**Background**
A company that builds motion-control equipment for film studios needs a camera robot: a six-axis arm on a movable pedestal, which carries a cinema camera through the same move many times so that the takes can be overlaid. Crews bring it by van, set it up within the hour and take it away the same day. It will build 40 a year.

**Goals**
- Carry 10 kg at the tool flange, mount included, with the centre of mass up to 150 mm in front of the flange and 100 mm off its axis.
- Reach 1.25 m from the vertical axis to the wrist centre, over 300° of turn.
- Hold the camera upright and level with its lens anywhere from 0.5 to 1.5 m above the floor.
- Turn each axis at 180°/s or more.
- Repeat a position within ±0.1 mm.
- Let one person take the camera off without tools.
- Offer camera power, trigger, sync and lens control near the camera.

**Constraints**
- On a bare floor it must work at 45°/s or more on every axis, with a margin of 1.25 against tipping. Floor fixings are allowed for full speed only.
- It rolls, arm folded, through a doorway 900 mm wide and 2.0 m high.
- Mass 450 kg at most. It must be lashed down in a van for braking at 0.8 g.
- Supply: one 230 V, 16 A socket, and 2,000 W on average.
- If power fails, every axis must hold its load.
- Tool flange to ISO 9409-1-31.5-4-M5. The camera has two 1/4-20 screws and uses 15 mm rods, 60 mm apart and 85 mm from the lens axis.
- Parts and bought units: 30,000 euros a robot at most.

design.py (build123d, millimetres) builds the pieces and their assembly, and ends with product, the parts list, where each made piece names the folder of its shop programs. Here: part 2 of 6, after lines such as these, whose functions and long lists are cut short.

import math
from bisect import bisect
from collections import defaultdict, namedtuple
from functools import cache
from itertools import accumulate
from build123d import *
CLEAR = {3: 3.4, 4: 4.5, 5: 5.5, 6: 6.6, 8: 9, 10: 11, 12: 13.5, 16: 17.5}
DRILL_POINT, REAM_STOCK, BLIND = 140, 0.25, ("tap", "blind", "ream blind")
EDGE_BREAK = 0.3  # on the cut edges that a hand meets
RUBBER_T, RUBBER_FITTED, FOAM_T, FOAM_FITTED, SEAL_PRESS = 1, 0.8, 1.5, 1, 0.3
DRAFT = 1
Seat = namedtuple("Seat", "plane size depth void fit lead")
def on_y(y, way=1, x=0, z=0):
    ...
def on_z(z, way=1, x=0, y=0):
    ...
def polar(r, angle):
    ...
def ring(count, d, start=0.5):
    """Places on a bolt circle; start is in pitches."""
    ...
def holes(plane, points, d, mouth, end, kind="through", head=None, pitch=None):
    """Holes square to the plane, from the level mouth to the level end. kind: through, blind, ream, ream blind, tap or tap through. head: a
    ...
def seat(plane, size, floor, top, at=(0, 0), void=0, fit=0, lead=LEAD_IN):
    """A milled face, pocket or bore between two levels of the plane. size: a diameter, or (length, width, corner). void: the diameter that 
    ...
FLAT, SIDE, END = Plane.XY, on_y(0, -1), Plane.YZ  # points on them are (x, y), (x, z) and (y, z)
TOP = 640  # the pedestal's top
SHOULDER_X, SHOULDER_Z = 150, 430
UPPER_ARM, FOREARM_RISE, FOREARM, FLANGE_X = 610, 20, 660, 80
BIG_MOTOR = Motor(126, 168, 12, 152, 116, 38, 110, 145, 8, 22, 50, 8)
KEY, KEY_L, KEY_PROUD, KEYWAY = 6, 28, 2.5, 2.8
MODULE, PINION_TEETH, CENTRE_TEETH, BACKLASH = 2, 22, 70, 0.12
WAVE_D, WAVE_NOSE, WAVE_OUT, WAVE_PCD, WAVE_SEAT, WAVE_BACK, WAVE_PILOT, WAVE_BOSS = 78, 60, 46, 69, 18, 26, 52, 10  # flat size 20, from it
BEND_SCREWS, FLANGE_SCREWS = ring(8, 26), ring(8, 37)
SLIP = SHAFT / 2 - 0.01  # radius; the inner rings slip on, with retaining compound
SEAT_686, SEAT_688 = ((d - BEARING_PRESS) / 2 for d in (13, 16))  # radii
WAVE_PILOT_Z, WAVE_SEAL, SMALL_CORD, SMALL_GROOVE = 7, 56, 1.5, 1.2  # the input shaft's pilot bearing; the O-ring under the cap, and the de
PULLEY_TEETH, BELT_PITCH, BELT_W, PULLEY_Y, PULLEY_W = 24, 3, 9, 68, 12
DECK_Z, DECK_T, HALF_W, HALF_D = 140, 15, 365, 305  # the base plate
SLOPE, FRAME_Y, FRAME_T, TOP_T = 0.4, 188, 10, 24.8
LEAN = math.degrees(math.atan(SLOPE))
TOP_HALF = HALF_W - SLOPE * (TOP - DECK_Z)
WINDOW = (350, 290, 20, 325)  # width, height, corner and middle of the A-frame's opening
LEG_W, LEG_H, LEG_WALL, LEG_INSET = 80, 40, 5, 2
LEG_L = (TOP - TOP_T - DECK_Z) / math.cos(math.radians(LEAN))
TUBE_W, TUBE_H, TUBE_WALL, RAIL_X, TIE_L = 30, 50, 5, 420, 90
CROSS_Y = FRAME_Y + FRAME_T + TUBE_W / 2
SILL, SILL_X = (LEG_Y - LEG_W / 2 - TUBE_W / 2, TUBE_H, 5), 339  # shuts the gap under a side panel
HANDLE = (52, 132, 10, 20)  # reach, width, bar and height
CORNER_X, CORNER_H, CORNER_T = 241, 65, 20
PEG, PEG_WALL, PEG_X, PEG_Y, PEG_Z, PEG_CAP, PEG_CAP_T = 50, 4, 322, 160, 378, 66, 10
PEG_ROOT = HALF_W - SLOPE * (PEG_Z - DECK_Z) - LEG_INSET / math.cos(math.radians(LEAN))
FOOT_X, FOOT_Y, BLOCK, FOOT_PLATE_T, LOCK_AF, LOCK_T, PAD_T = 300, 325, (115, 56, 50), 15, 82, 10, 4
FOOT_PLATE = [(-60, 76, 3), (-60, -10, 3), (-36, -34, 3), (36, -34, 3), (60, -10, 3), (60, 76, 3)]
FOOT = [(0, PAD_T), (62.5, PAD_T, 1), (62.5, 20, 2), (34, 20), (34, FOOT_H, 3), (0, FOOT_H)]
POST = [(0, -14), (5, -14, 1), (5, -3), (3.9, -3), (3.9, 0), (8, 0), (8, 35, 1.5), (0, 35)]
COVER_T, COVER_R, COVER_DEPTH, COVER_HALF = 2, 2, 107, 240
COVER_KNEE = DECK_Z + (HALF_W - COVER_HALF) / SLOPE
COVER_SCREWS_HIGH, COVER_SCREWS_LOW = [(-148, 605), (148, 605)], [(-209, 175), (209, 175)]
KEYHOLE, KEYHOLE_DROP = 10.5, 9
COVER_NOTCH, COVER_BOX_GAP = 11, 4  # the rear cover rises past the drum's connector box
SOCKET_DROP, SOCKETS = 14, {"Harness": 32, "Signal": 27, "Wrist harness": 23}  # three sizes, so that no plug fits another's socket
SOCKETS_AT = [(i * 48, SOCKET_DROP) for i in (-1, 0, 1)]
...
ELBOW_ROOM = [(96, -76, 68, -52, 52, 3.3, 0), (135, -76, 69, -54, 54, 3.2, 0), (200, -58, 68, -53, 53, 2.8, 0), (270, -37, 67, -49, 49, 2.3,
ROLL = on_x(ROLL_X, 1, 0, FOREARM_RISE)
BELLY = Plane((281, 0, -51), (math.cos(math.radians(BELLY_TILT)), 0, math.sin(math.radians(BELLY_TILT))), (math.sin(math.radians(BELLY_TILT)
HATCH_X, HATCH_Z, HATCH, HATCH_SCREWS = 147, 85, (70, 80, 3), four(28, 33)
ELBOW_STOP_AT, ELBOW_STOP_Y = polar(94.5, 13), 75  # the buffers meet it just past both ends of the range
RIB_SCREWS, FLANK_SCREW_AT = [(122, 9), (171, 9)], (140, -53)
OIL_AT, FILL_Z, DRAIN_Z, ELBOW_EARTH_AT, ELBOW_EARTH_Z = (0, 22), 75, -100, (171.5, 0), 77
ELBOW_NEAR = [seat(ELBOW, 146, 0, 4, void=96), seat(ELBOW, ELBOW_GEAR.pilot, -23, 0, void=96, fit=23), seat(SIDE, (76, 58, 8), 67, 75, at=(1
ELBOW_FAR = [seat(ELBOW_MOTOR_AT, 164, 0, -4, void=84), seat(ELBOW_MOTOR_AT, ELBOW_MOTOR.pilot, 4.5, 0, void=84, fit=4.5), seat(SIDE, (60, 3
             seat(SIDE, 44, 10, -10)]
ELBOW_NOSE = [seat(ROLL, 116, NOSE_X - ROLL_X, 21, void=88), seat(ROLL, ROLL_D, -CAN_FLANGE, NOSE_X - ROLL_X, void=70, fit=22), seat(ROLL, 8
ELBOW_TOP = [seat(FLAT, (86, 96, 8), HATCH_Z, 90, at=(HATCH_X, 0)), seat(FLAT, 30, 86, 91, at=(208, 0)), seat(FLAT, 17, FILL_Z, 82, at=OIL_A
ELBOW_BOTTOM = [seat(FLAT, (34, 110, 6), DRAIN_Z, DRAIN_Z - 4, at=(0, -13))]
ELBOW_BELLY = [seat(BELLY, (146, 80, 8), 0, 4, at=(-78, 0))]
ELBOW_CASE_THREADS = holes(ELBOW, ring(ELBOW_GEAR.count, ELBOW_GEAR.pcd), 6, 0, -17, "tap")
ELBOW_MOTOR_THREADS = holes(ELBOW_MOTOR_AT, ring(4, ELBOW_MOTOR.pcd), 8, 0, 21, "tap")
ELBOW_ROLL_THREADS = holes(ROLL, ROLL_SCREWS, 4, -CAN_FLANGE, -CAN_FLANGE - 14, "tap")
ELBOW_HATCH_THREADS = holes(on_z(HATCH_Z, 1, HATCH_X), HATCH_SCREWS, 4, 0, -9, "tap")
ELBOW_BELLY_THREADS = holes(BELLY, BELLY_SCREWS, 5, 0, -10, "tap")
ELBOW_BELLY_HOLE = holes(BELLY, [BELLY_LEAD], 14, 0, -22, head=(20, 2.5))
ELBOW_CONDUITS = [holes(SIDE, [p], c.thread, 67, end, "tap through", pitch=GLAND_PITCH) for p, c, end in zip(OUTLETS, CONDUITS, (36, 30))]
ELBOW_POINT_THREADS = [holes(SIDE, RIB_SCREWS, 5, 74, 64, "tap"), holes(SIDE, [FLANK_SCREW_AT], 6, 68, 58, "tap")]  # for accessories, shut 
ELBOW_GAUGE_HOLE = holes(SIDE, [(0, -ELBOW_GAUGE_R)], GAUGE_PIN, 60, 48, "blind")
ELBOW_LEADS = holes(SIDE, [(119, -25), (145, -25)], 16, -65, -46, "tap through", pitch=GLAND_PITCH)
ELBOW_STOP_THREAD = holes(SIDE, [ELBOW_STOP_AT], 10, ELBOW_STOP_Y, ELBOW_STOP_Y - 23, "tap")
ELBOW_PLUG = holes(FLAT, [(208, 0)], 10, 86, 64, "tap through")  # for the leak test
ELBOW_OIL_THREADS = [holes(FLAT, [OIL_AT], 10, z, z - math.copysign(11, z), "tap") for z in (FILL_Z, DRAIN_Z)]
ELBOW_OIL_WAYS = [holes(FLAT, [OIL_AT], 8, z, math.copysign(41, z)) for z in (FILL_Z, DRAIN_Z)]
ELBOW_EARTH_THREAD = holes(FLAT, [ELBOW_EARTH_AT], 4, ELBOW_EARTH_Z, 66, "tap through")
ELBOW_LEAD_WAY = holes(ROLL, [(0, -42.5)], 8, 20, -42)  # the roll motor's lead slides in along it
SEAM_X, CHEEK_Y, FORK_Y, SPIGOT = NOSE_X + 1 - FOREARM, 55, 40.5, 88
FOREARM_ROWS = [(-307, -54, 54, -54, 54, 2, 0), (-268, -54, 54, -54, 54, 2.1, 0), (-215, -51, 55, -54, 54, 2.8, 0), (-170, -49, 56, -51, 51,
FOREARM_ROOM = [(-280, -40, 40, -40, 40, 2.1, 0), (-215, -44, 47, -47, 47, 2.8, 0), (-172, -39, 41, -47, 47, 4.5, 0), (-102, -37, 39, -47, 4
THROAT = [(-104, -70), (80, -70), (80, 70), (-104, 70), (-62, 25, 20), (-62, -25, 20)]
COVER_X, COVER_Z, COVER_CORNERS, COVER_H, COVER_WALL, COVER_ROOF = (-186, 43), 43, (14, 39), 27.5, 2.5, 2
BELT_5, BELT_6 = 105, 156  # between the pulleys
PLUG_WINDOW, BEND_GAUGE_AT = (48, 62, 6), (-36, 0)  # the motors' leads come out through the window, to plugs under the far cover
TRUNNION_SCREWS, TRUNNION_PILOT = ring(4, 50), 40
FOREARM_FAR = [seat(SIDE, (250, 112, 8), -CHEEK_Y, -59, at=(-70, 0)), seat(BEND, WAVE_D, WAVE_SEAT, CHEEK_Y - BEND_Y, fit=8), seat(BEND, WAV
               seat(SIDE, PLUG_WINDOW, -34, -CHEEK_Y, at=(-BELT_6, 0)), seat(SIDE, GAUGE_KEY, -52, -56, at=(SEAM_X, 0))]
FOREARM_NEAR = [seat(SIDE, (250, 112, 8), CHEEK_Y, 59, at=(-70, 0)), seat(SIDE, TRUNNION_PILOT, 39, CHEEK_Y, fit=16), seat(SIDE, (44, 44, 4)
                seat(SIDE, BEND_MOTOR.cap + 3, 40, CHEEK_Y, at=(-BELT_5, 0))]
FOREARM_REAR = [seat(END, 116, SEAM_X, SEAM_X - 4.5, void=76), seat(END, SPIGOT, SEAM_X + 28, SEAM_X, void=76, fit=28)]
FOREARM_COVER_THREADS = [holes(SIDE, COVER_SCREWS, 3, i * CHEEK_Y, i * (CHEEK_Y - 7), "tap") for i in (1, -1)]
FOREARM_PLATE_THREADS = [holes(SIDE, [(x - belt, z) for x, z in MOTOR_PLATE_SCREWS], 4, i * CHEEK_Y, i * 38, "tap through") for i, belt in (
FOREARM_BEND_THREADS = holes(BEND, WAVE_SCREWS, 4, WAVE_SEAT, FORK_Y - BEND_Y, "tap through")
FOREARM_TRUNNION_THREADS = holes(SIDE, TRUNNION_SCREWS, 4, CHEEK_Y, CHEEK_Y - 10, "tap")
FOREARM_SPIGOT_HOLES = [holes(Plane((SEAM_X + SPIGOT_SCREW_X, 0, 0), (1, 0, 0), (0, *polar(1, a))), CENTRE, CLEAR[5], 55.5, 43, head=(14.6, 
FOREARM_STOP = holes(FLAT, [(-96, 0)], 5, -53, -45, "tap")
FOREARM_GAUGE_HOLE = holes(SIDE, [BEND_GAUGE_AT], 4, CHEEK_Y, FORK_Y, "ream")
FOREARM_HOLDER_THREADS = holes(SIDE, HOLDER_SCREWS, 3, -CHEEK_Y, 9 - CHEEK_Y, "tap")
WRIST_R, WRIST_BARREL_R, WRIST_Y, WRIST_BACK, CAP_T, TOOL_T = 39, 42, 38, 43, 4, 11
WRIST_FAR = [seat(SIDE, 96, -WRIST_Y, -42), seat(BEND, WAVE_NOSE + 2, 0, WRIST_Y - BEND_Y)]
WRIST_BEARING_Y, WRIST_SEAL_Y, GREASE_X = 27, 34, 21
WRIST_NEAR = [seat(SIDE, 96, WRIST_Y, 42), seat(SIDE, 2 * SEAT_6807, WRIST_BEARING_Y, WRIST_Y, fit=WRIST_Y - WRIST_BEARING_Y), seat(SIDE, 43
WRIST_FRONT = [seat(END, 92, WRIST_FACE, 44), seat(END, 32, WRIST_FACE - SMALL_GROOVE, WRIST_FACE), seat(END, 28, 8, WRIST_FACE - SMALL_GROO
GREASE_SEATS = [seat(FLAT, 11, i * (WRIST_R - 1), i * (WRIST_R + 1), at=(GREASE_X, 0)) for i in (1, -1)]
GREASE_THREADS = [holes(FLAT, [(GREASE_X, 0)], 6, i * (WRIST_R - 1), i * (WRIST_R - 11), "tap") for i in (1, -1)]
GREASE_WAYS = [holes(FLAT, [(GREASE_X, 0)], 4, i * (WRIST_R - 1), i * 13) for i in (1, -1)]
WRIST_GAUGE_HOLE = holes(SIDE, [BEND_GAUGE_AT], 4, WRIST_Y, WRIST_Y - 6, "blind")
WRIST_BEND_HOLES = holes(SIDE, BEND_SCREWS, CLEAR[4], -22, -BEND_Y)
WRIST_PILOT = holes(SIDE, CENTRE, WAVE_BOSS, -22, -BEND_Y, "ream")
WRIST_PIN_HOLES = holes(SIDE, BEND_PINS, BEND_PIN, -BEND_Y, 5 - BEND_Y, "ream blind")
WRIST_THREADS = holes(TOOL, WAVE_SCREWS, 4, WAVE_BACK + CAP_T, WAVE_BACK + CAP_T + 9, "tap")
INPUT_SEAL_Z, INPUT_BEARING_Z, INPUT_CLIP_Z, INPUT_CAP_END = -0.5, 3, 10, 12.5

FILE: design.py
INPUT_SHAFT = [(0, WAVE_PILOT_Z + 0.5), (2.99, WAVE_PILOT_Z + 0.5, 0.5), (2.99, 12.5), (SLIP, 12.5, 0.3), (SLIP, 24), (5, 24), (5, WAVE_BACK + INPUT_BEARING_Z, 0.3), (SLIP, WAVE_BACK + INPUT_BEARING_Z), (SLIP, 51, 0.5), (0, 51)]
INPUT_FLATS = [(11, 24), (39, 52)]
# The reducer alone locates the wrist along its axis: the trunnion slides in the 6807, whose bore lets the mitre gear through
TRUNNION_BEARINGS, TRUNNION_SEAL_Y = (32, 60.5), 37.5
TRUNNION = [(10, WRIST_BEARING_Y, 0.3), (17.49, WRIST_BEARING_Y, 1), (17.49, WRIST_SEAL_Y + 0.5), (TRUNNION_PILOT / 2 - 0.01, WRIST_SEAL_Y + 0.5, 0.4), (TRUNNION_PILOT / 2 - 0.01, CHEEK_Y), (29, CHEEK_Y, 0.3), (29, 59, 0.3),
            (12, 59), (12, 65.5, 0.5), (SEAT_688, 65.5, 0.3), (SEAT_688, 60.5), (6.5, 60.5), (6.5, 59), (5, 59), (5, TRUNNION_SEAL_Y + 3), (6, TRUNNION_SEAL_Y + 3), (6, 37, 0.3), (SEAT_688, 37), (SEAT_688, 32, 0.3), (10, 32)]
TRUNNION_HOLES = holes(FLAT, TRUNNION_SCREWS, CLEAR[4], 59, CHEEK_Y)
MITRE_SHAFT = [(0, 19), (SLIP, 19, 0.5), (SLIP, 65.5), (5.2, 65.5), (5.2, PULLEY_Y), (SLIP, PULLEY_Y), (SLIP, PULLEY_Y + PULLEY_W, 0.5), (0, PULLEY_Y + PULLEY_W)]
MITRE_FLATS = [(18, 30), (PULLEY_Y + 1, PULLEY_Y + PULLEY_W + 1)]
# The tool face is ISO 9409-1-31.5-4-M5: a 20 H7 pilot, four M5 and a 5 H7 pin hole.
TOOL_FLANGE = [(WAVE_BOSS / 2, 0, 0.3), (WAVE_OUT / 2, 0, 0.3), (WAVE_OUT / 2, TOOL_T, 0.5), (10, TOOL_T, 0.5), (10, TOOL_T - 5), (WAVE_BOSS / 2, TOOL_T - 5, 0.3)]
TOOL_SCREWS, TOOL_PIN = ring(4, 31.5), [(15.75, 0)]
TOOL_FLANGE_HOLES = holes(FLAT, FLANGE_SCREWS, CLEAR[3], TOOL_T, 0, head=(6, 4))
TOOL_THREADS = holes(FLAT, TOOL_SCREWS, 5, TOOL_T, 0, "tap through")
TOOL_PIN_HOLE = holes(FLAT, TOOL_PIN, 5, TOOL_T, 0, "ream")

# ---------------------------------------------------------------- camera mount, down from the wrist centre
SPACER_L = 61
SPACER = [(6, -3, 0.5), (9.99, -3, 0.5), (9.99, 0), (23, 0, 0.5), (23, 25), (34, 25, 1), (34, 34, 1), (31, 34), (31, SPACER_L, 1), (6, SPACER_L, 0.5)]
DOVETAIL_SCREWS = ring(2, 48, 0)
SPACER_HOLES = holes(FLAT, TOOL_SCREWS, CLEAR[5], SPACER_L, 0, head=(9, SPACER_L - 21))
SPACER_THREADS = holes(FLAT, DOVETAIL_SCREWS, 5, SPACER_L, SPACER_L - 13, "tap")
SPACER_PIN_HOLE = holes(FLAT, TOOL_PIN, 5.1, 0, 7, "blind")
DOVETAIL_X, DOVETAIL_W, DOVETAIL_T, DOVETAIL_ANGLE = (-101, 104), 60, 10, 60
DOVETAIL_Z = -FLANGE_X - SPACER_L - DOVETAIL_T
DOVETAIL_HOLES = holes(FLAT, DOVETAIL_SCREWS, CLEAR[5], 0, DOVETAIL_T, head=(11.6, 0))
STOP_INSET, SAFETY_PIN, SAFETY_PIN_TRAVEL = 9.5, 4, 4  # a screw stops the bridge at the rear; at the front a finger presses a sprung pin in, and the camera slides off
SAFETY_PIN_Y = 12  # clear of the riser screws' counterbores: the pin rides on unbroken floor the whole length of the bridge
DOVETAIL_STOPS = [holes(FLAT, [p], d, 0, DOVETAIL_T, "tap through") for p, d in (((DOVETAIL_X[0] + STOP_INSET - 3.5, 0), 4), ((DOVETAIL_X[1] - STOP_INSET + SAFETY_PIN / 2, SAFETY_PIN_Y), 8))]
BRIDGE_X, BRIDGE, BRIDGE_SLOT, SLIDE_PLAY = -45, (70, 92, 40), 7, 0.2
BRIDGE_Z = DOVETAIL_Z + BRIDGE_SLOT - SLIDE_PLAY - BRIDGE[2]
SLIDE = [DOVETAIL_X[0] + STOP_INSET + BRIDGE[0] / 2 - BRIDGE_X, DOVETAIL_X[1] - STOP_INSET - BRIDGE[0] / 2 - BRIDGE_X]
ROD, ROD_WALL, ROD_L, ROD_GAP, ROD_Z, ROD_TO_LENS = 15, 2, 300, 60, 11, 85  # 15 mm lightweight (LWS) camera rods: 60 apart, 85 from the lens axis
RISER_X, RISER, RISER_WINDOW = -64, (60, 64, 24), (21, 15, 5.5)
RISER_SCREWS, CAMERA_SCREWS = [(-8, 0), (20, 0)], [(0, -15), (0, 15)]
BRIDGE_ROD_HOLES = holes(END, [(i * ROD_GAP / 2, ROD_Z) for i in (-1, 1)], ROD + 0.1, BRIDGE[0] / 2, -BRIDGE[0] / 2, "ream")
BRIDGE_HOLES = holes(FLAT, [(x + RISER_X - BRIDGE_X, y) for x, y in RISER_SCREWS], CLEAR[5], BRIDGE[2] - BRIDGE_SLOT, 0, head=(9.5, 11))
BRIDGE_ROD_THREADS = [holes(SIDE, [(-18, ROD_Z)], 5, i * BRIDGE[1] / 2, i * (ROD_GAP + ROD - 2) / 2, "tap through") for i in (1, -1)]
# The jaw rocks on its heel and bears on the dovetail's whole flank; the bridge's own lips, at both ends of it, carry the camera when it is loose.
JAW_L, JAW_HEEL, JAW_RELIEF, JAW_SCREWS = 40, (-DOVETAIL_W / 2, 21), 0.6, [(-12, 29), (12, 29)]
JAW_SEATS = [seat(FLAT, (JAW_L + 10, 28, 4.5), floor, BRIDGE[2], at=(0, y - 14)) for y, floor in (JAW_HEEL, (-20, BRIDGE[2] - BRIDGE_SLOT))]
JAW_HOLES = holes(SIDE, JAW_SCREWS, CLEAR[5], BRIDGE[1] / 2, DOVETAIL_W / 2 - 1)
BRIDGE_CLAMP_THREAD = holes(SIDE, JAW_SCREWS, 5, DOVETAIL_W / 2, DOVETAIL_W / 2 - 12, "tap")
RISER_WINDOWS = [seat(END, RISER_WINDOW, -i, i * RISER[0] / 2, at=(y, 12.5)) for i in (1, -1) for x, y in CAMERA_SCREWS]
RISER_THREADS = holes(FLAT, RISER_SCREWS, 5, RISER[2], RISER[2] - 11, "tap")
RISER_HOLES = holes(FLAT, CAMERA_SCREWS, 6.6, RISER[2], 0, head=(10, RISER[2] - 5))
RISER_POINT = holes(SIDE, [(-14, 12.5)], 5, RISER[1] / 2, 25, "tap through")  # for a cable clip, under a thumb screw
LENS_Z = BRIDGE_Z + ROD_Z - ROD_TO_LENS


# ================================================================ sketches and cuts that many pieces use
def outline(points):
    """A face through the corners (x, y), or (x, y, radius) where one is rounded."""
    edges, spots = [], []
    for before, (x, y, *r), after in zip([points[-1], *points], points, [*points[1:], points[0]]):
        here = Vector(x, y)
        a, b = (Vector(*before[:2]) - here).normalized(), (Vector(*after[:2]) - here).normalized()
        half = math.radians(a.get_angle(b)) / 2
        back = r[0] / math.tan(half) if r else 0
        spots.append((here + a * back, here + (a + b).normalized() * (r[0] / math.sin(half) - r[0]) if r else None, here + b * back))
    for (start, middle, end), following in zip(spots, [*spots[1:], spots[0]]):
        if middle is not None:
            edges.append(Edge.make_three_point_arc(start, middle, end))
        if (following[0] - end).length > 1e-6:
            edges.append(Edge.make_line(end, following[0]))
    face = Face(Wire(edges))
    return face if face.normal_at().Z > 0 else -face


def oblong(w, h, r=0, at=(0, 0)):
    return outline([(at[0] + i * w / 2, at[1] + j * h / 2, *[r] * bool(r)) for i, j in ((-1, -1), (1, -1), (1, 1), (-1, 1))])


def chamfered(profile):
    """The corners of a turned profile; (r, z, c) is cut back by c."""
    points = []
    for before, (r, z, *c), after in zip([profile[-1], *profile], profile, [*profile[1:], profile[0]]):
        for other in (before, after) if c else ((r + 1, z),):
            part = sum(c) / math.dist(other[:2], (r, z))
            points.append((r + (other[0] - r) * part, z + (other[1] - z) * part))
    return points


def lathe(profile, plane=FLAT):
    """A solid of revolution about the plane's z."""
    return plane * Solid.revolve(Face(Wire.make_polygon([(r, 0, z) for r, z in chamfered(profile)])), 360, Axis.Z)


def rod(d, z0, z1, plane=FLAT, at=(0, 0)):
    return Solid.make_cylinder(d / 2, abs(z1 - z0), Plane(plane.from_local_coords((*at, min(z0, z1))), plane.x_dir, plane.z_dir))


def prism(face, z0, z1, plane=FLAT):
    return plane.offset(z0) * Solid.extrude(face, (0, 0, z1 - z0))


def drafted(face, z0, z1, plane=FLAT):
    """A prism that narrows both ways from the parting, which is the plane."""
    halves = [Solid.make_loft([face.outer_wire(), Pos(0, 0, z) * face.outer_wire().offset_2d(-abs(z) * math.tan(math.radians(DRAFT)), Kind.INTERSECTION)], ruled=True) for z in (z0, z1) if z]
    return plane * (halves[0].fuse(*halves[1:]) if halves[1:] else halves[0])


def drilled_depth(h):
    return h.depth + {"tap": 2 * h.pitch, "ream blind": 1}.get(h.kind, 0)


def cutters(feature):
    if isinstance(feature, Seat):
        plane, size, depth, _, fit, lead = feature
        if isinstance(size, tuple):
            return [prism(oblong(*size), 0, depth, plane)]
        r = size / 2
        wall = [(r, fit - lead), (r + lead, fit), *[(r + lead, depth)] * (depth > fit)] if fit else [(r, depth)]
        return [lathe([(0, 0), (r, 0), *wall, (0, depth)], plane)]
    h = feature
    r, deep = h.d / 2, drilled_depth(h)
    core = r - {"tap": h.pitch, "ream blind": REAM_STOCK}.get(h.kind, 0) / 2
    point = core / math.tan(math.radians(DRILL_POINT / 2)) * (h.kind in BLIND)
    top = [(r, 0)] if not h.head else [(h.head[0] / 2, 0), (h.head[0] / 2, -h.head[1]), (r, -h.head[1])] if h.head[1] else [(h.head[0] / 2, 0), (r, r - h.head[0] / 2)]
    tool = lathe([(0, 0), *top, (r, -h.depth), *[(core, -h.depth), (core, -deep)] * (core < r), (0, -deep - point)])
    return [Plane(p, z_dir=h.out) * tool for p in h.mouths]


def machine(*features):
    """Cuts seats and holes, or lists of them, out of the part that is being built."""
    for group in features:
        for feature in group if isinstance(group, list) else [group]:
            add(cutters(feature), mode=Mode.SUBTRACT)


def gear_face(teeth, module, backlash):
    """Involute teeth of 20 degrees, with a tooth on +x."""
    pitch, involute = module * teeth / 2, lambda r: math.degrees(math.tan(a := math.acos(min(base / r, 1))) - a)
    base, root, tip = pitch * math.cos(math.radians(20)), pitch - 1.25 * module, pitch + module
    half = lambda r: 90 / teeth - math.degrees(backlash / 2 / pitch) + involute(pitch) - involute(r)
    low, edges = max(base, root), []
    for k in range(teeth):
        at = lambda r, side, k=k: polar(r, 360 * k / teeth + side * half(r))
        rise = lambda side: [Edge.make_three_point_arc(at(low, side), at((2 * low + tip) / 3, side), at(tip, side))] + ([Edge.make_line(at(root, side), at(low, side))] if root < low else [])
        edges += [*rise(-1), Edge.make_three_point_arc(at(tip, -1), at(tip, 0), at(tip, 1)), *rise(1), Edge.make_line(at(root, 1), at(root, -1, k + 1))]
    return Face(Wire(edges))


def folded(corners, flanges, t, r):
    """A sheet tray, outside at z = 0: the floor lies within corners (anticlockwise, where the bends begin), and flanges gives for each edge a list of (from, to, height)."""
    parts = [prism(outline(corners), 0, t)]
    for a, b, runs in zip(corners, [*corners[1:], corners[0]], flanges):
        along = Vector(*b) - Vector(*a)
        plane = Plane((*a, 0), (along.Y, -along.X, 0), -along)
        for start, end, height in runs:
            parts.append(prism(outline([(0, 0), (r + t, 0, r + t), (r + t, height), (r, height), (r, t, r), (0, t)]), -start, -end, plane))
    return parts


# Sculpted links are lofted through rows of sections.
def section(x, y0, y1, z0, z1, n, mid, slope, side):
    """The outline across X at x: y0 to y1 wide at height mid, z0 to z1 high. n: 2 an ellipse, 3 full, 6 nearly square; (above, below) if they differ. Both halves lean in from mid by slope, the draft."""
    y, half, edges = (y0 + y1) / 2, (y1 - y0) / 2, []
    for high, power in zip((z1 - mid, z0 - mid), n if isinstance(n, tuple) else (n, n)):
        if abs(high) < 1e-6:
            edges.append(Edge.make_line((x, y1, mid), (x, y0, mid)))
            continue
        lean = min(slope * abs(high), 0.6 * half)
        turns = [k * math.pi / 400 for k in range(401)]
        rise = [abs(math.sin(t)) ** (2 / power) if 0 < k < 400 else 0 for k, t in enumerate(turns)]
        fine = [Vector(x, y + (half - lean * r) * math.copysign(abs(math.cos(t)) ** (2 / power), math.cos(t)), mid + high * r) for t, r in zip(turns, rise)]
        run = [0, *accumulate((b - a).length for a, b in zip(fine, fine[1:]))]
        spots = [(bisect(run, s := run[-1] * k / 12) - 1, s) for k in range(1, 12)]
        points = [fine[0], *(fine[i] + (fine[i + 1] - fine[i]) * ((s - run[i]) / (run[i + 1] - run[i])) for i, s in spots), fine[-1]]
        ways = [Vector(0, -lean, way * high).normalized() * (run[-1] / 12) for way in (1, -1)]
        edges.append(Edge.make_spline(points, ways, parameters=list(range(13)), scale=False))
    return Wire([edges[side < 0], Edge.make_line((x, y0, mid), (x, y1, mid))] if side else edges)


def rounded(s, depth, how):
    """Rows that close the end s over depth: a "dome", a barrel about "y" or "z" (which narrows at its tip, for draft), or "flat" with an edge of that radius."""
    x, y0, y1, z0, z1, n, mid = s
    y, out = (y0 + y1) / 2, []
    for f in (0.12, 0.2, 0.3, 0.4, 0.5, 0.6, 0.7, 0.8, 0.87, 0.93, 0.97, 0.99, 1):
        fy, fz = {"dome": (f, f), "y": (1, f), "z": (f, 1 - (1 - f) ** 4 * 1.3), "flat": (1, 1)}[how]
        edge = abs(depth) * (1 - f) * (how == "flat")
        out.append((x + depth * (1 - math.sqrt(1 - f * f)), y + (y0 - y) * fy + edge, y + (y1 - y) * fy - edge, mid + (z0 - mid) * fz + edge, mid + (z1 - mid) * fz - edge, n, mid))
    return out


def even(rows):
    """Rows at even steps, on curves that pass through the given ones and never overshoot them: a loft through uneven sections bulges."""
    flat = [(*r[:5], *(r[5] if isinstance(r[5], tuple) else (r[5], r[5])), r[6]) for r in rows]
    steps = [math.hypot(b[0] - a[0], max(abs(v - u) for u, v in zip(a[1:5], b[1:5]))) for a, b in zip(flat, flat[1:])]
    rates = [[(v - u) / h for u, v in zip(a, b)] for a, b, h in zip(flat, flat[1:], steps)]
    slopes = [rates[0], *([2 * p * q / (p + q) if p * q > 0 else 0 for p, q in zip(a, b)] for a, b in zip(rates, rates[1:])), rates[-1]]
    out, count = [], min(max(round(sum(steps) / 15), 20), 40)
    for i in range(count):
        s, k = i * sum(steps) / (count - 1), 0
        while k < len(steps) - 1 and s > steps[k]:
            s, k = s - steps[k], k + 1
        t, h = s / steps[k], steps[k]
        r = [(1 + 2 * t) * (1 - t) ** 2 * a + t * (1 - t) ** 2 * h * p + t * t * (3 - 2 * t) * b + t * t * (t - 1) * h * q for a, b, p, q in zip(flat[k], flat[k + 1], slopes[k], slopes[k + 1])]
        out.append((*r[:5], (r[5], r[6]), r[7]))
    return out


def laid(rows, wall, start, end, past):
    rows = [(*r[:5], r[5] if len(r) > 5 else 2.5, r[6] if len(r) > 6 else (r[3] + r[4]) / 2) for r in rows]
    if wall:
        slope = lambda k, i: (rows[min(k + 1, len(rows) - 1)][i] - rows[max(k - 1, 0)][i]) / (rows[min(k + 1, len(rows) - 1)][0] - rows[max(k - 1, 0)][0])
        rows = [(r[0], *(r[i] + wall * math.hypot(1, slope(k, i)) * (1 if i % 2 else -1) for i in range(1, 5)), *r[5:]) for k, r in enumerate(rows)]
    for way, how in ((1, start), (-1, end)):
        first, rest = (rows[0], rows[1:]) if way > 0 else (rows[-1], rows[-2::-1])
        first = (first[0] + way * (wall if how else -past * bool(wall)), *first[1:])
        rows = ((rounded(first, way * max(how[0] - wall, 1), how[1]) if how else [first]) + rest)[::way]
    return even(rows)


def body(rows, wall=0.0, start=None, end=None, side=0, past=1.0, draft=1.5, at=Plane.XY):
    """A smooth solid along X through rows (x, y0, y1, z0, z1, n, mid); n and mid may be left off; mid = z0 (a flat bottom) is for solid bodies with square or dome ends only.
    start, end: (depth, "dome", "y", "z" or "flat") closes that end inside the first or last x, round or with an edge radius, and the next row lies further in than depth; None cuts it square and leaves it open.
    With wall: the room inside, which runs past an open end. side: 1 or -1 gives only what lies above or below mid; a room then reaches 1 past it, so that a half shell is the one less the other. at: where X, Y and Z lie."""
    rows = [(*r[:6], r[6] - side * bool(wall)) for r in laid(rows, wall, start, end, past)]
    near = [(rows[max(k - 1, 0)], rows[min(k + 1, len(rows) - 1)]) for k in range(len(rows))]
    steep = [min(math.hypot(1, max(abs(b[1] - a[1]), abs(b[2] - a[2])) / (b[0] - a[0])), 4) for a, b in near]
    return Solid.make_loft([at * section(*r, math.tan(math.radians(draft)) * s, side) for r, s in zip(rows, steep)])


# ================================================================ the cast links
@cache
def drum_shape():
    width, front, rear = DRUM_FOOT
    with BuildPart() as foot:
        add(drafted(oblong(rear - front, 29, 0, ((rear + front) / 2, 8.5)), -width / 2, width / 2, END) & prism(oblong(width, rear - front + 1, 18, (0, (rear + front) / 2)), -10, 30))
        chamfer([edge for edge in foot.edges() if edge.bounding_box().min.Z > DRUM_FOOT_T and abs(edge.center().X) > 1], DRUM_FOOT_EDGE)
    with BuildPart() as drum:
        add(lathe([(0, -6), (DRUM_R, -6), (DRUM_R, 205), (DRUM_R + 2.5, 208), (DRUM_R + 2.5, 234), (0, 234)]))
        add(foot.part)
        add(drafted(outline([(100, -5.5), (209, -5.5), (209, DRUM_BOX_TOP, 8), (100, DRUM_BOX_TOP)]), -DRUM_BOX_HALF, DRUM_BOX_HALF, END))  # connector box
        add(lathe([(0, 145), (14, 145), (12, 160), (0, 160)], on_y(0, -1, 0, DRAIN_OUT_Z)))
        fillet(drum.edges(Select.NEW), 4)
        add(drafted(outline([(-148, DRAIN_OUT_Z), (-159, DRAIN_OUT_Z), (-158, DRAIN_OUT_Z + 18, 2), (-148, DRAIN_OUT_Z + 32)]), -3, 3, END))  # rib over the drain's boss
        add(drafted(oblong(460, 240, 0, (0, 114)), -160, 160, END), mode=Mode.INTERSECT)
    return drum.part


@cache
def drum_core():
    with BuildPart() as core:
        add(lathe([(0, -40), (DRUM_ROOM_R, -40), (DRUM_ROOM_R, 157, 8), (20, 157), (20, 183), (DRUM_ROOM_R, 183, 8), (DRUM_ROOM_R, 268), (0, 268)]))
        add(drafted(oblong(140, 100, 10, (180, DRUM_BOX_Z)), -70, 70, END))
        width, depth, underside = STOP_BOSS
        add(prism(oblong(width, 60, 10, (0, underside + 30)), -STOP_Y - 2 - depth / 2, -STOP_Y - 2 + depth / 2, SIDE), mode=Mode.SUBTRACT)  # holds the stop pin
    return core.part


def make_drum():
    with BuildPart() as drum:
        add(drum_shape())
        add(drum_core(), mode=Mode.SUBTRACT)
        machine(DRUM_BELOW, DRUM_ABOVE, DRUM_GUARD_MOUTH, DRUM_FRONT, DRUM_REAR)
        machine(DRUM_FOOT_HOLES, DRUM_PIN_HOLES, DRUM_DECK_HOLES, DRUM_GUARD_THREADS, DRUM_PLATE_THREADS, DRUM_DRAINS, DRUM_OIL_THREAD, DRUM_PLUG, DRUM_STOP_HOLE, DRUM_STOP_THREAD, DRUM_GAUGE_HOLE)
    return drum.part

@cache
def column_shape():
    axis = on_y(0, -1, SHOULDER_X, SHOULDER_Z)
    with BuildPart() as barrel:
        add(lathe([(0, -70), (BARREL_R - 1.5, -70), (BARREL_R, 0), (BARREL_R - 1.3, 72), (BARREL_R - 6, 81), (0, 81)], axis))
        add(prism(outline([(-100, 6), (HOOD_FROM, 6, 6), (HOOD_FROM + 8, 80), (-100, 80)]), 300, 560), mode=Mode.SUBTRACT)
        add(drafted(outline(NECK), -50, 76, SIDE))
        split(bisect_by=Plane((0, HOOD_Y, SHOULDER_Z), z_dir=(0, *polar(1, HOOD_LEAN))), keep=Keep.BOTTOM)
    with BuildPart() as column:
        add(lathe([(0, 226), (COLUMN_R, 226), (COLUMN_R, 289, 7), (0, 289)]) & drafted(oblong(320, 63, 0, (0, 257.5)), -155, 155, SIDE))
        add(barrel.part)
        fillet(column.edges(Select.NEW), 2.5)
        add(drafted(oblong(134, 58, 8, (-15, 309)), -158, 0, SIDE))  # the waist motor's plinth
        add(drafted(outline(WEB), 0, 76, SIDE) & prism(oblong(400, 400, 0, (0, 400)), 56, 80, SIDE))
        fillet(column.edges(Select.NEW), 6)
        add(drafted(outline(HOOK), -HOOK_W / 2, HOOK_W / 2, SIDE))
        add(drafted(outline([(-176, 240, 3), (-140, 240), (-140, 276), (-170, 276, 5), (-170, 256), (-176, 254, 2)]), -18, 18, SIDE))
        fillet(column.edges(Select.NEW), 4)
        for x, width, reach in LIFT_PADS:
            add(drafted(oblong(width + 4, 38, 8, (x, 256)), -reach, reach, SIDE))
            fillet(column.edges(Select.NEW), 5)
        add(lathe([(0, 100), (13, 100), (11, 133, 4), (0, 133)], on_y(0, -1, *RIM_BOSS_AT)))
        width, height, *ends = BARREL_PAD
        add(drafted(oblong(width, 12, 2, (SHOULDER_X, SHOULDER_Z + BARREL_R + height - 6)), *ends, SIDE))
        for angle in STOP_ANGLES:
            add(lathe([(0, 0), (STOP_POST[0] / 2 + 2, 0), (STOP_POST[0] / 2, STOP_POST[1], 2), (0, STOP_POST[1])], Plane(axis.from_local_coords((*polar(STOP_R, angle), 0)), axis.x_dir, axis.z_dir)))
        add(lathe([(0, 22), (75.5, 22, 4), (77.5, 110), (0, 110)], axis), mode=Mode.SUBTRACT)  # the shoulder reducer's oil room
        add(lathe([(0, -3), (97, -3, 4), (99, -75), (0, -75)], axis), mode=Mode.SUBTRACT)  # under the hood
    return column.part


@cache
def column_core():
    room = lathe([(0, 185), (85, 185), (85, 249), (76, 252), (76, 289, 7.5), (0, 289)])  # the waist gear's room
    return room.fuse(rod(46, 256, 372, at=MOTOR_AT))


def make_column():
    with BuildPart() as column:
        add(column_shape())
        add(column_core(), mode=Mode.SUBTRACT)
        machine(COLUMN_BELOW, COLUMN_ABOVE, COLUMN_NEAR, COLUMN_FAR)
        machine(COLUMN_CASE_THREADS, COLUMN_MOTOR_THREADS, COLUMN_BOX_THREADS, COLUMN_EARTH_THREAD, SHOULDER_CASE_THREADS, SHOULDER_MOTOR_THREADS, COLUMN_LIFT_THREADS, COLUMN_PLUGS, COLUMN_GAUGE_HOLES)
        machine(COLUMN_POINT_SEAT, COLUMN_POINT_THREAD)
    return column.part


@cache
def arm_shape():
    with BuildPart() as arm:
        add(body(ARM_ROWS, start=(82, "y"), end=(70, "y"), draft=ARM_RIDGE))
        for hub, face, profile in ((ARM_SHOULDER, 29.5, [(75, 28), (77, 62), (70, 75), (0, 75)]), (ARM_ELBOW, 27.5, [(58, 26), (60, 50), (55, 60), (0, 60)])):
            add(lathe([(0, profile[0][1]), *profile], hub) & drafted(oblong(200, 100, 0, (hub.origin.X, hub.origin.Y - face - 50)), -90, 90))
        for x, z, width, length, reach in ARM_PADS:
            add(arm_pad(x, z, width, length, reach))
        add(arm_band())
        for x, reach, half, buffer in ARM_LUGS:
            add(drafted(outline([(x - buffer.d / 2, -reach, 5), (x - 17, -reach - 58), (x + 17, -reach - 58), (x + buffer.d / 2, -reach, 5)]), -half, half))
    return arm.part


def arm_band():
    """A flat band along the arm's outer face, with a crease at each side."""
    sections = [END.offset(x) * outline([(8 - reach, -14), (-reach, 0), (1 - reach, ARM_BAND_W), (14 - reach, ARM_BAND_W + 22)]) for x, reach in ARM_BAND]
    return Solid.make_loft([face.outer_wire() for face in sections])


def arm_pad(x, z, width, length, reach):
    """A flat pad with sloping sides on the arm's outer face."""
    return Solid.make_loft([SIDE.offset(reach - down) * oblong(width + grow, length + grow, 9 + grow / 2, (x, z)).outer_wire() for down, grow in ((20, 8), (-1, 0))], ruled=True) & drafted(oblong(200, 60, 0, (x, 30 - reach)), -90, 90)


@cache
def arm_core():
    with BuildPart() as core:
        add(body(ARM_ROOM, draft=ARM_RIDGE))
        add(lathe([(0, 134), (64, 135, 4), (65, 190), (0, 190)], SIDE))
        add(prism(outline(SHOULDER_POCKET), 166, 265, SIDE))
        add(prism(oblong(170, 100, 49, (UPPER_ARM + 33, 0)), ARM_FLOORS[1] + 3, 215, SIDE))
    return core.part


def make_upper_arm():
    with BuildPart() as arm:
        add(arm_shape())
        add(arm_core(), mode=Mode.SUBTRACT)
        machine(ARM_INNER, ARM_OUTER, ARM_POINT_SEATS)
        machine(ARM_SHOULDER_HOLES, ARM_ELBOW_HOLES, ARM_PAD_THREADS, ARM_POINT_THREADS, ARM_BUFFERS, ARM_GAUGE_HOLES)
    return arm.part


@cache
def elbow_shape():
    with BuildPart() as housing:
        add(body(ELBOW_ROWS, at=SIDE))
        add(lathe([(0, -61), (ELBOW_R - 1, -61, 4), (ELBOW_R, 0), (ELBOW_R - 1, 42), (70, 54), (69, 65), (0, 65)], SIDE))
        fillet(housing.edges(Select.NEW), 6)
        add(drafted(oblong(HATCH[0] + 2, 30, 3, (HATCH_X, 74)), -41, 41, SIDE))
        fillet(housing.edges(Select.NEW), 6)
        add(lathe([(0, 66), (12.5, 66), (11, 89), (0, 89.5)], on_z(0, 1, 208)))
        add(drafted(oblong(112, 16, 7, (140, 9)), 0, 74, SIDE))  # rib
        fillet(housing.edges(Select.NEW), 4)
        add(drafted(outline([(151, 10, 8), (190, 10, 8), (217, 32, 14), (217, 64, 14), (180, 64, 20), (151, 48, 14)]), 0, 70, SIDE))  # the conduits' pad
        fillet(housing.edges(Select.NEW), 4)
        add(drafted(oblong(54, 28, 12, (132, -25)), -68, 0, SIDE))  # the elbow motor's leads
        fillet(housing.edges(Select.NEW), 4)
        add(drafted(outline([(108, 4), (150, 4), (122, -58, 6), (108, -58, 6)]), 0, 68, SIDE))  # rib
        add(lathe([(0, 0), (14.5, 0), (13, ELBOW_STOP_Y + 3), (0, ELBOW_STOP_Y + 3)], on_y(0, -1, *ELBOW_STOP_AT)))
        add(lathe([(0, 0), (9.5, 0), (8, 68), (0, 68)], on_y(0, -1, *FLANK_SCREW_AT)) & prism(oblong(400, 400), 48, 70, SIDE))
        add(drafted(oblong(24, 38, 4, (0, DRAIN_Z + 16)), -35, 60, SIDE))  # for the drain and the gauge pin
        add(drafted(oblong(130, 26, 4, (-78, 10)), -33, 33, Plane(BELLY.origin, BELLY.x_dir, SIDE.z_dir)))
        fillet(housing.edges(Select.NEW), 4)
        add(lathe([(0, 8), (50, 8, 4), (51.5, 70), (0, 70)], SIDE), mode=Mode.SUBTRACT)  # the elbow reducer's oil room
        add(lathe([(0, -8), (43, -8, 4), (44.5, -70), (0, -70)], SIDE), mode=Mode.SUBTRACT)
    return housing.part


@cache
def elbow_core():
    with BuildPart() as core:
        add(body(ELBOW_ROOM, start=(8, "flat"), end=(8, "flat"), at=SIDE))
        add(lathe([(0, -50), (37.5, -50), (37.5, -2), (46.5, -2), (46.5, 60), (0, 61)], ROLL))
        add(drafted(oblong(40, 70, 6, (HATCH_X, 85)), -24, 24, SIDE))
        add(drafted(oblong(50, 50, 12, (101, -37)), -34, 34, SIDE))  # lightens the hub
    return core.part


def make_elbow_housing():
    with BuildPart() as housing:
        add(elbow_shape())
        add(elbow_core(), mode=Mode.SUBTRACT)
        machine(ELBOW_NEAR, ELBOW_FAR, ELBOW_NOSE, ELBOW_TOP, ELBOW_BOTTOM, ELBOW_BELLY)
        machine(ELBOW_CASE_THREADS, ELBOW_MOTOR_THREADS, ELBOW_ROLL_THREADS, ELBOW_HATCH_THREADS, ELBOW_BELLY_THREADS, ELBOW_BELLY_HOLE, ELBOW_CONDUITS, ELBOW_LEADS, ELBOW_STOP_THREAD, ELBOW_PLUG)
        machine(ELBOW_OIL_THREADS, ELBOW_OIL_WAYS, ELBOW_EARTH_THREAD, ELBOW_LEAD_WAY, ELBOW_POINT_THREADS, ELBOW_GAUGE_HOLE)
    return housing.part


def cover_face(grow=0):
    """The outline of the wrist covers, and of the cheeks that they lie on."""
    (rear, front), (small, large) = COVER_X, COVER_CORNERS
    return outline([(rear - grow, -COVER_Z - grow, small + grow), (front + grow, -COVER_Z - grow, large + grow), (front + grow, COVER_Z + grow, large + grow), (rear - grow, COVER_Z + grow, small + grow)])


@cache
def forearm_shape():
    with BuildPart() as forearm:
        add(body(FOREARM_ROWS, at=SIDE))
        add(drafted(oblong(400, 140, 0, (SEAM_X + 196.5, 0)), -60, 60, SIDE), mode=Mode.INTERSECT)
        add(drafted(cover_face(2), -58, 58, SIDE))
        add(lathe([(0, 45), (7, 45), (6, 53), (0, 53)], on_z(0, -1, -96)))
        add(lathe([(0, 45), (9, 45), (7.5, 56, 1.5), (0, 56)], on_z(0, -1, -118)))
        add(lathe([(0, 48), (8, 48), (6.5, 58, 1), (0, 58)], on_z(0, 1, -210)))
    return forearm.part


@cache
def forearm_core():
    with BuildPart() as core:
        add(body(FOREARM_ROOM, end=(5, "flat"), at=SIDE))
        add(lathe([(0, -346), (41, -345), (41, -262), (0, -262)], END))
        for belt, way in ((BELT_5, -1), (BELT_6, 1)):
            add(drafted(oblong(39, 39, 6, (-belt, 0)), 0, way * 80, SIDE))
        add(drafted(oblong(PLUG_WINDOW[0] - 5, PLUG_WINDOW[1] - 5, 7, (-BELT_6, 0)), 0, -80, SIDE))
    return core.part


@cache
def fork_core():
    return drafted(outline(THROAT), -FORK_Y, FORK_Y, SIDE)


def make_forearm():
    with BuildPart() as forearm:
        add(forearm_shape())
        add([forearm_core(), fork_core()], mode=Mode.SUBTRACT)
        machine(FOREARM_FAR, FOREARM_NEAR, FOREARM_REAR)
        machine(FOREARM_COVER_THREADS, FOREARM_PLATE_THREADS, FOREARM_BEND_THREADS, FOREARM_TRUNNION_THREADS, FOREARM_SPIGOT_HOLES, FOREARM_STOP, FOREARM_GAUGE_HOLE, FOREARM_HOLDER_THREADS)
    return forearm.part


@cache
def wrist_shape():
    with BuildPart() as wrist:
        revolve(Plane.XY * outline([(-WRIST_BACK - 1, 0), (45, 0), (45, WRIST_R), (-WRIST_BACK - 1, WRIST_R, 13)]), Axis.X)
        add(lathe([(0, -43), (WRIST_BARREL_R, -43), (WRIST_BARREL_R, -30), (34, -16), (34, 16), (WRIST_BARREL_R, 30), (WRIST_BARREL_R, 43), (0, 43)], SIDE))
        add(drafted(oblong(2 * WRIST_BACK + 1, 83), -50, 50), mode=Mode.INTERSECT)
    return wrist.part


@cache
def wrist_core():
    return lathe([(0, -19), (14.5, -19, 2), (14.5, 70), (0, 70)], SIDE).fuse(lathe([(0, 0), (11.5, 0), (11.5, 70), (0, 70)], END))


def make_wrist_body():
    with BuildPart() as wrist:
        add(wrist_shape())
        add(wrist_core(), mode=Mode.SUBTRACT)
        machine(WRIST_FAR, WRIST_NEAR, WRIST_FRONT, GREASE_SEATS)
        machine(WRIST_BEND_HOLES, WRIST_PILOT, WRIST_PIN_HOLES, WRIST_THREADS, GREASE_THREADS, GREASE_WAYS, WRIST_GAUGE_HOLE)
    return wrist.part


# ================================================================ the pedestal
def make_base_plate():
    with BuildPart() as plate:
        with BuildSketch():
            RectangleRounded(2 * HALF_W, 2 * HALF_D, 5)
        extrude(amount=DECK_T)
        machine(BASE_PLATE_BOLTS, BASE_PLATE_THREADS, BASE_PLATE_EARTH, RESISTOR_THREADS, CELL_LEAD_HOLES)
    return plate.part


def make_frame_plate():
    width, height, corner, middle = WINDOW
    with BuildPart() as plate:
        with BuildSketch():
            Polygon((-HALF_W, DECK_Z), (HALF_W, DECK_Z), (TOP_HALF, TOP), (-TOP_HALF, TOP), align=None)
            with Locations((0, middle)):
                RectangleRounded(width, height, corner, mode=Mode.SUBTRACT)
        extrude(amount=FRAME_T)
        machine(FRAME_THREADS)
    return plate.part


def make_top_plate():
    with BuildPart() as plate:
        with BuildSketch():
            Rectangle(2 * TOP_HALF, 2 * FRAME_Y)
        extrude(amount=TOP_T)
        machine(TOP_PLATE_THREADS, TOP_PLATE_PIN_HOLES)
    return plate.part


def box_tube(plane, w, h, wall, length):
    with BuildSketch(plane) as section:
        RectangleRounded(w, h, wall + 1)
        RectangleRounded(w - 2 * wall, h - 2 * wall, 1, mode=Mode.SUBTRACT)
    return extrude(section.sketch, length)


def make_leg():
    level = polar(1, 90 - LEAN)
    with BuildPart() as leg:
        box_tube(Plane.XY.offset(-LEG_H), LEG_H, LEG_W, LEG_WALL, LEG_L + 2 * LEG_H)
        split(bisect_by=Plane((0, 0, 0), z_dir=(level[0], 0, level[1])), keep=Keep.TOP)
        split(bisect_by=Plane((0, 0, LEG_L), z_dir=(level[0], 0, level[1])), keep=Keep.BOTTOM)
        machine(LEG_THREADS)
    return leg.part


def mitred_tube(half, features):
    """A side of the low frame; half is measured on its outer face, which looks to -y."""
    with BuildPart() as tube:
        box_tube(END.offset(-half - 1), TUBE_W, TUBE_H, TUBE_WALL, 2 * half + 2)
        for i in (-1, 1):
            split(bisect_by=Plane((i * (half - TUBE_W / 2), 0, 0), z_dir=(i, 1, 0)), keep=Keep.BOTTOM)
        machine(features)
    return tube.part


def make_cross_tube():
    return mitred_tube(RAIL_X, CROSS_THREADS)


def make_side_rail():
    return mitred_tube(CROSS_Y + TUBE_W / 2, RAIL_HOLES)


def make_tie():
    with BuildPart() as tie:
        box_tube(END, TUBE_W, TUBE_H, TUBE_WALL, TIE_L)
    return tie.part


def make_sill():
    with BuildPart() as sill:
        with BuildSketch():
            Rectangle(*SILL[:2], align=Align.MIN)
        extrude(amount=SILL[2])
    return sill.part


def make_handle():
    reach, width, bar, height = HANDLE
    half = width / 2
    with BuildPart() as handle:
        extrude(outline([(0, -half), (reach, -half, 4), (reach, half, 4), (0, half), (0, half - bar), (reach - bar, half - bar, 5), (reach - bar, bar - half, 5), (0, bar - half)]), height)
    return handle.part


def make_corner_block():
    width = HALF_W - CORNER_X
    with BuildPart() as block:
        extrude(outline([(0, 0), (width, 0), (width - SLOPE * CORNER_H, CORNER_H, 2), (0, CORNER_H, 2)]), CORNER_T)
        machine(CORNER_THREAD)
    return block.part


def make_post():
    with BuildPart() as post:
        add(lathe(POST))
    return post.part


def make_peg():
    face = polar(1, LEAN)
    with BuildPart() as peg:
        box_tube(END.offset(-PEG), PEG, PEG, PEG_WALL, PEG + PEG_X - PEG_ROOT)
        split(bisect_by=Plane((0, 0, 0), z_dir=(face[0], 0, face[1])), keep=Keep.TOP)
    return peg.part


def make_peg_cap():
    with BuildPart() as cap:
        with BuildSketch():
            RectangleRounded(PEG_CAP, PEG_CAP, 10)
        extrude(amount=PEG_CAP_T)
        machine(PEG_HOLE)
    return cap.part


def make_foot_block():
    with BuildPart() as block:
        Box(*BLOCK)
        machine(BLOCK_THREADS)
    return block.part


def make_foot_plate():
    with BuildPart() as plate:
        extrude(outline(FOOT_PLATE), FOOT_PLATE_T)
        machine(FOOT_PLATE_THREAD)
    return plate.part


def make_lock_nut():
    with BuildPart() as nut:
        with BuildSketch() as sketch:
            RegularPolygon(LOCK_AF / 2, 6, major_radius=False)
            fillet(sketch.vertices(), 4)
        extrude(amount=LOCK_T)
        machine(LOCK_THREAD)
    return nut.part

def make_foot():
    with BuildPart() as foot:
        add(lathe(FOOT))
        machine(FOOT_SEAT, FOOT_LEAD_HOLE)
    return foot.part


def make_foot_pad():
    with BuildPart() as pad:
        with BuildSketch():
            Circle(61)
        extrude(amount=PAD_T)
    return pad.part


def cover_blank(notch=0):
    """The floor of a pedestal cover and its five flanges; the side flanges step over the cross tube, and the top one is cut back by notch round the drum's connector box."""
    inset = COVER_T + COVER_R
    shift = inset * math.tan(math.radians(LEAN / 2))
    right = [(COVER_HALF - inset, DECK_Z + 1), (COVER_HALF - inset, COVER_KNEE - shift), (TOP_HALF - inset * math.tan(math.radians(45 - LEAN / 2)), TOP - inset)]
    corners = right + [(-x, z) for x, z in right[::-1]]
    side, slant, top = (math.dist(a, b) for a, b in zip(corners, corners[1:4]))
    full, short, gap = COVER_DEPTH - 0.5, COVER_DEPTH - TUBE_W - 1, 1
    left, right = (top / 2 + i * (DRUM_BOX_HALF + COVER_BOX_GAP) for i in (-1, 1))
    roof = [(gap, left, full), (left, right, full - notch), (right, top - gap, full)] if notch else [(gap, top - gap, full)]
    return corners, [[(0, TUBE_H, short), (TUBE_H, side - gap, full)], [(gap, slant - gap, full)], roof, [(gap, slant - gap, full)], [(gap, side - TUBE_H, full), (side - TUBE_H, side, short)], []]


def keyhole():
    """The cover hangs on its loosened screws, and lifts off over their heads."""
    with BuildSketch() as hole:
        with Locations((0, -KEYHOLE_DROP / 2)):
            SlotCenterToCenter(KEYHOLE_DROP, CLEAR[5], rotation=90)
        with Locations((0, -KEYHOLE_DROP)):
            Circle(KEYHOLE / 2)
    return hole.sketch


def cut_edges(sheet, t):
    """Where the laser's cut meets the two sides of a folded sheet."""
    cuts = [face for face in sheet.faces() if any(math.isclose(edge.length, t, abs_tol=1e-6) for edge in face.edges())]
    return [edge for face in cuts for edge in face.edges() if edge.length > t + 1e-6]


def hung_cover(notch):
    with BuildPart() as cover:
        add(folded(*cover_blank(notch), COVER_T, COVER_R))
        with BuildSketch(), Locations(*COVER_SCREWS_HIGH, *COVER_SCREWS_LOW):
            add(keyhole())
        extrude(amount=COVER_T, mode=Mode.SUBTRACT)
    return cover.part


def make_front_cover(deburred=True):
    with BuildPart() as cover:
        add(hung_cover(0))
        if deburred:
            chamfer(cut_edges(cover, COVER_T), EDGE_BREAK)
    return cover.part


def make_rear_cover(deburred=True):
    with BuildPart() as cover:
        add(hung_cover(COVER_NOTCH))
        with BuildSketch():
            with Locations(STOP_BUTTON_AT, KEY_SWITCH_AT):
                Circle(22.3 / 2)
            with Locations(*GLANDS_AT):
                Circle(COVER_GLAND / 2 + 0.15)
            for d, place in [*PORTS.values(), *((12, p) for p in SYNC_AT), (16, REMOTE_GLAND_AT)]:
                with Locations(place):
                    Circle(d / 2 + 0.15)
            with Locations(INLET_AT):
                RectangleRounded(30, 56, 2)
            with Locations(*FAN_SCREWS, *[(INLET_AT[0] + i * 21, INLET_AT[1]) for i in (-1, 1)]):
                Circle(CLEAR[4] / 2)
            for k in range(-5, 6):
                with Locations((FAN_AT[0], FAN_AT[1] + 10 * k)):
                    SlotOverall(2 * round(math.sqrt(57**2 - (10 * k) ** 2)), 6)
        extrude(amount=COVER_T, mode=Mode.SUBTRACT)
        if deburred:
            chamfer(cut_edges(cover, COVER_T), EDGE_BREAK)
    return cover.part


def make_side_panel():
    peg = (PEG_Z - DECK_Z) / math.cos(math.radians(LEAN)) - LEG_H / 2 * SLOPE
    with BuildPart() as panel:
        with BuildSketch():
            with Locations((0, sum(PANEL_ENDS) / 2)):
                RectangleRounded(2 * PANEL_HALF, PANEL_ENDS[1] - PANEL_ENDS[0], 3)
            with Locations((-PEG_Y, peg), (PEG_Y, peg)):
                RectangleRounded(PEG_CAP + 4, PEG_CAP + 12, 3, mode=Mode.SUBTRACT)
            with Locations((0, 400)), GridLocations(90, 14, 2, 7):
                SlotOverall(76, 6, mode=Mode.SUBTRACT)
            with Locations(*PANEL_SCREWS):
                Circle(3, mode=Mode.SUBTRACT)
        extrude(amount=PANEL_T)
    return panel.part


def make_tray():
    with BuildPart() as tray:
        with BuildSketch():
            RectangleRounded(*TRAY[:2], 5)
            with Locations((0, 8)), GridLocations(100, 0, 3, 1):
                SlotOverall(84, 14, mode=Mode.SUBTRACT)
            with Locations(*TRAY_SCREWS):
                Circle(3, mode=Mode.SUBTRACT)
        extrude(amount=TRAY[2])
        machine(TRAY_THREADS, EARTH_THREAD)
    return tray.part


# ================================================================ waist and column
def make_connector_plate():
    with BuildPart() as plate:
        with BuildSketch():
            RectangleRounded(*CONNECTOR_PLATE[:2], 5)
            for place, d in zip(SOCKETS_AT, SOCKETS.values()):
                with Locations(place):
                    Circle(d / 2 + 0.15, mode=Mode.SUBTRACT)
            with Locations(*CONNECTOR_SCREWS, *[(x, y + SOCKET_DROP) for x, y in GRIP_SCREWS]):
                Circle(CLEAR[5] / 2, mode=Mode.SUBTRACT)
        extrude(amount=CONNECTOR_PLATE[2])
    return plate.part


def make_grip_plate():
    with BuildPart() as plate:
        with BuildSketch():
            RectangleRounded(*GRIP_PLATE[:2], 5)
            for x, y, d in GRIP_GLANDS:
                with Locations((x, y)):
                    Circle(d / 2 + 0.15, mode=Mode.SUBTRACT)
            with Locations(*GRIP_SCREWS):
                Circle(CLEAR[5] / 2, mode=Mode.SUBTRACT)
        extrude(amount=GRIP_PLATE[2])
    return plate.part


def make_stop_pin():
    with BuildPart() as pin:
        add(lathe(STOP_PIN))
    return pin.part


def make_guard_tube():
    with BuildPart() as tube:
        add(lathe(GUARD))
        r, low, high = GUARD_GROOVE
        add(lathe([(r, low), (GUARD_R, low), (GUARD_R, high), (r, high)]), mode=Mode.SUBTRACT)
        machine(GUARD_HOLES, GUARD_DRAIN_HOLE)
    return tube.part


def make_waist_pinion():
    with BuildPart() as pinion:
        extrude(gear_face(PINION_TEETH, MODULE, BACKLASH), PINION_FACE)
        add(rod(PINION_HUB, PINION_FACE, PINION_L))
        add(lathe(PINION), mode=Mode.INTERSECT)
        add(prism(oblong(8, KEY, 0, (BIG_MOTOR.shaft / 2 + KEYWAY - 4, 0)), 0, PINION_L), mode=Mode.SUBTRACT)  # DIN 6885 keyway
    return pinion.part


def make_junction_box():
    with BuildPart() as box:
        with BuildSketch():
            RectangleRounded(*JUNCTION[:2], 4)
        extrude(amount=JUNCTION[2])
        machine(JUNCTION_POCKET, JUNCTION_HOLES, JUNCTION_EARTH_HOLE, JUNCTION_LID_THREADS, JUNCTION_FLOOR_THREADS, JUNCTION_CONDUITS, JUNCTION_LEADS)
    return box.part


def make_junction_lid():
    with BuildPart() as lid:
        with BuildSketch():
            RectangleRounded(*JUNCTION[:2], 4)
            for x, y, d in LID_GLANDS:
                with Locations((x, y)):
                    Circle(d / 2 + 0.15, mode=Mode.SUBTRACT)
            with Locations(*LID_SCREWS):
                Circle(CLEAR[3] / 2, mode=Mode.SUBTRACT)
        extrude(amount=LID_T)
    return lid.part


def lid_gasket(size, opening, screws, d):
    with BuildPart() as gasket:
        with BuildSketch():
            RectangleRounded(*size[:2], 4)
            RectangleRounded(*opening, mode=Mode.SUBTRACT)
            with Locations(*screws):
                Circle(CLEAR[d] / 2, mode=Mode.SUBTRACT)
        extrude(amount=RUBBER_T)
    return gasket.part


def make_junction_gasket():
    return lid_gasket(JUNCTION, JUNCTION_POCKET.size, LID_SCREWS, 3)


def make_position_board():
    with BuildPart() as board:
        with BuildSketch():
            Rectangle(*BOARD[:2])
            with Locations(*BOARD_SCREWS):
                Circle(1.6, mode=Mode.SUBTRACT)
            with Locations(CELL_AT), Locations(*CELL_PEGS):
                Circle(1.3, mode=Mode.SUBTRACT)
        extrude(amount=BOARD[2])
    return board.part


def make_conduit_bracket():
    with BuildPart() as bracket:
        extrude(outline(BRACKET), BRACKET_T)
        machine(holes(FLAT, BRACKET_SCREWS, CLEAR[5], BRACKET_T, 0), BRACKET_THREADS)
    return bracket.part


def make_conduit_clamp():
    """One half, standing on its back."""
    with BuildPart() as clamp:
        with BuildSketch():
            RectangleRounded(*CLAMP[:2], 5)
        extrude(amount=CLAMP[2])
        add([rod(c.d - CLAMP_SQUEEZE, -CLAMP[0], CLAMP[0], END, (c.side * CONDUIT_GAP / 2, CLAMP[2])) for c in CONDUITS], mode=Mode.SUBTRACT)
        machine(holes(FLAT, CLAMP_SCREWS, CLEAR[5], 0, CLAMP[2], head=(9.5, CLAMP_SUNK)))
    return clamp.part


# ================================================================ elbow
def make_hatch():
    with BuildPart() as hatch:
        with BuildSketch():
            RectangleRounded(*HATCH[:2], 4)
            with Locations(*HATCH_SCREWS):
                Circle(CLEAR[4] / 2, mode=Mode.SUBTRACT)
        extrude(amount=HATCH[2])
    return hatch.part


def make_hatch_gasket():
    return lid_gasket(HATCH, (HATCH[0] - 8, 54, 5), HATCH_SCREWS, 4)
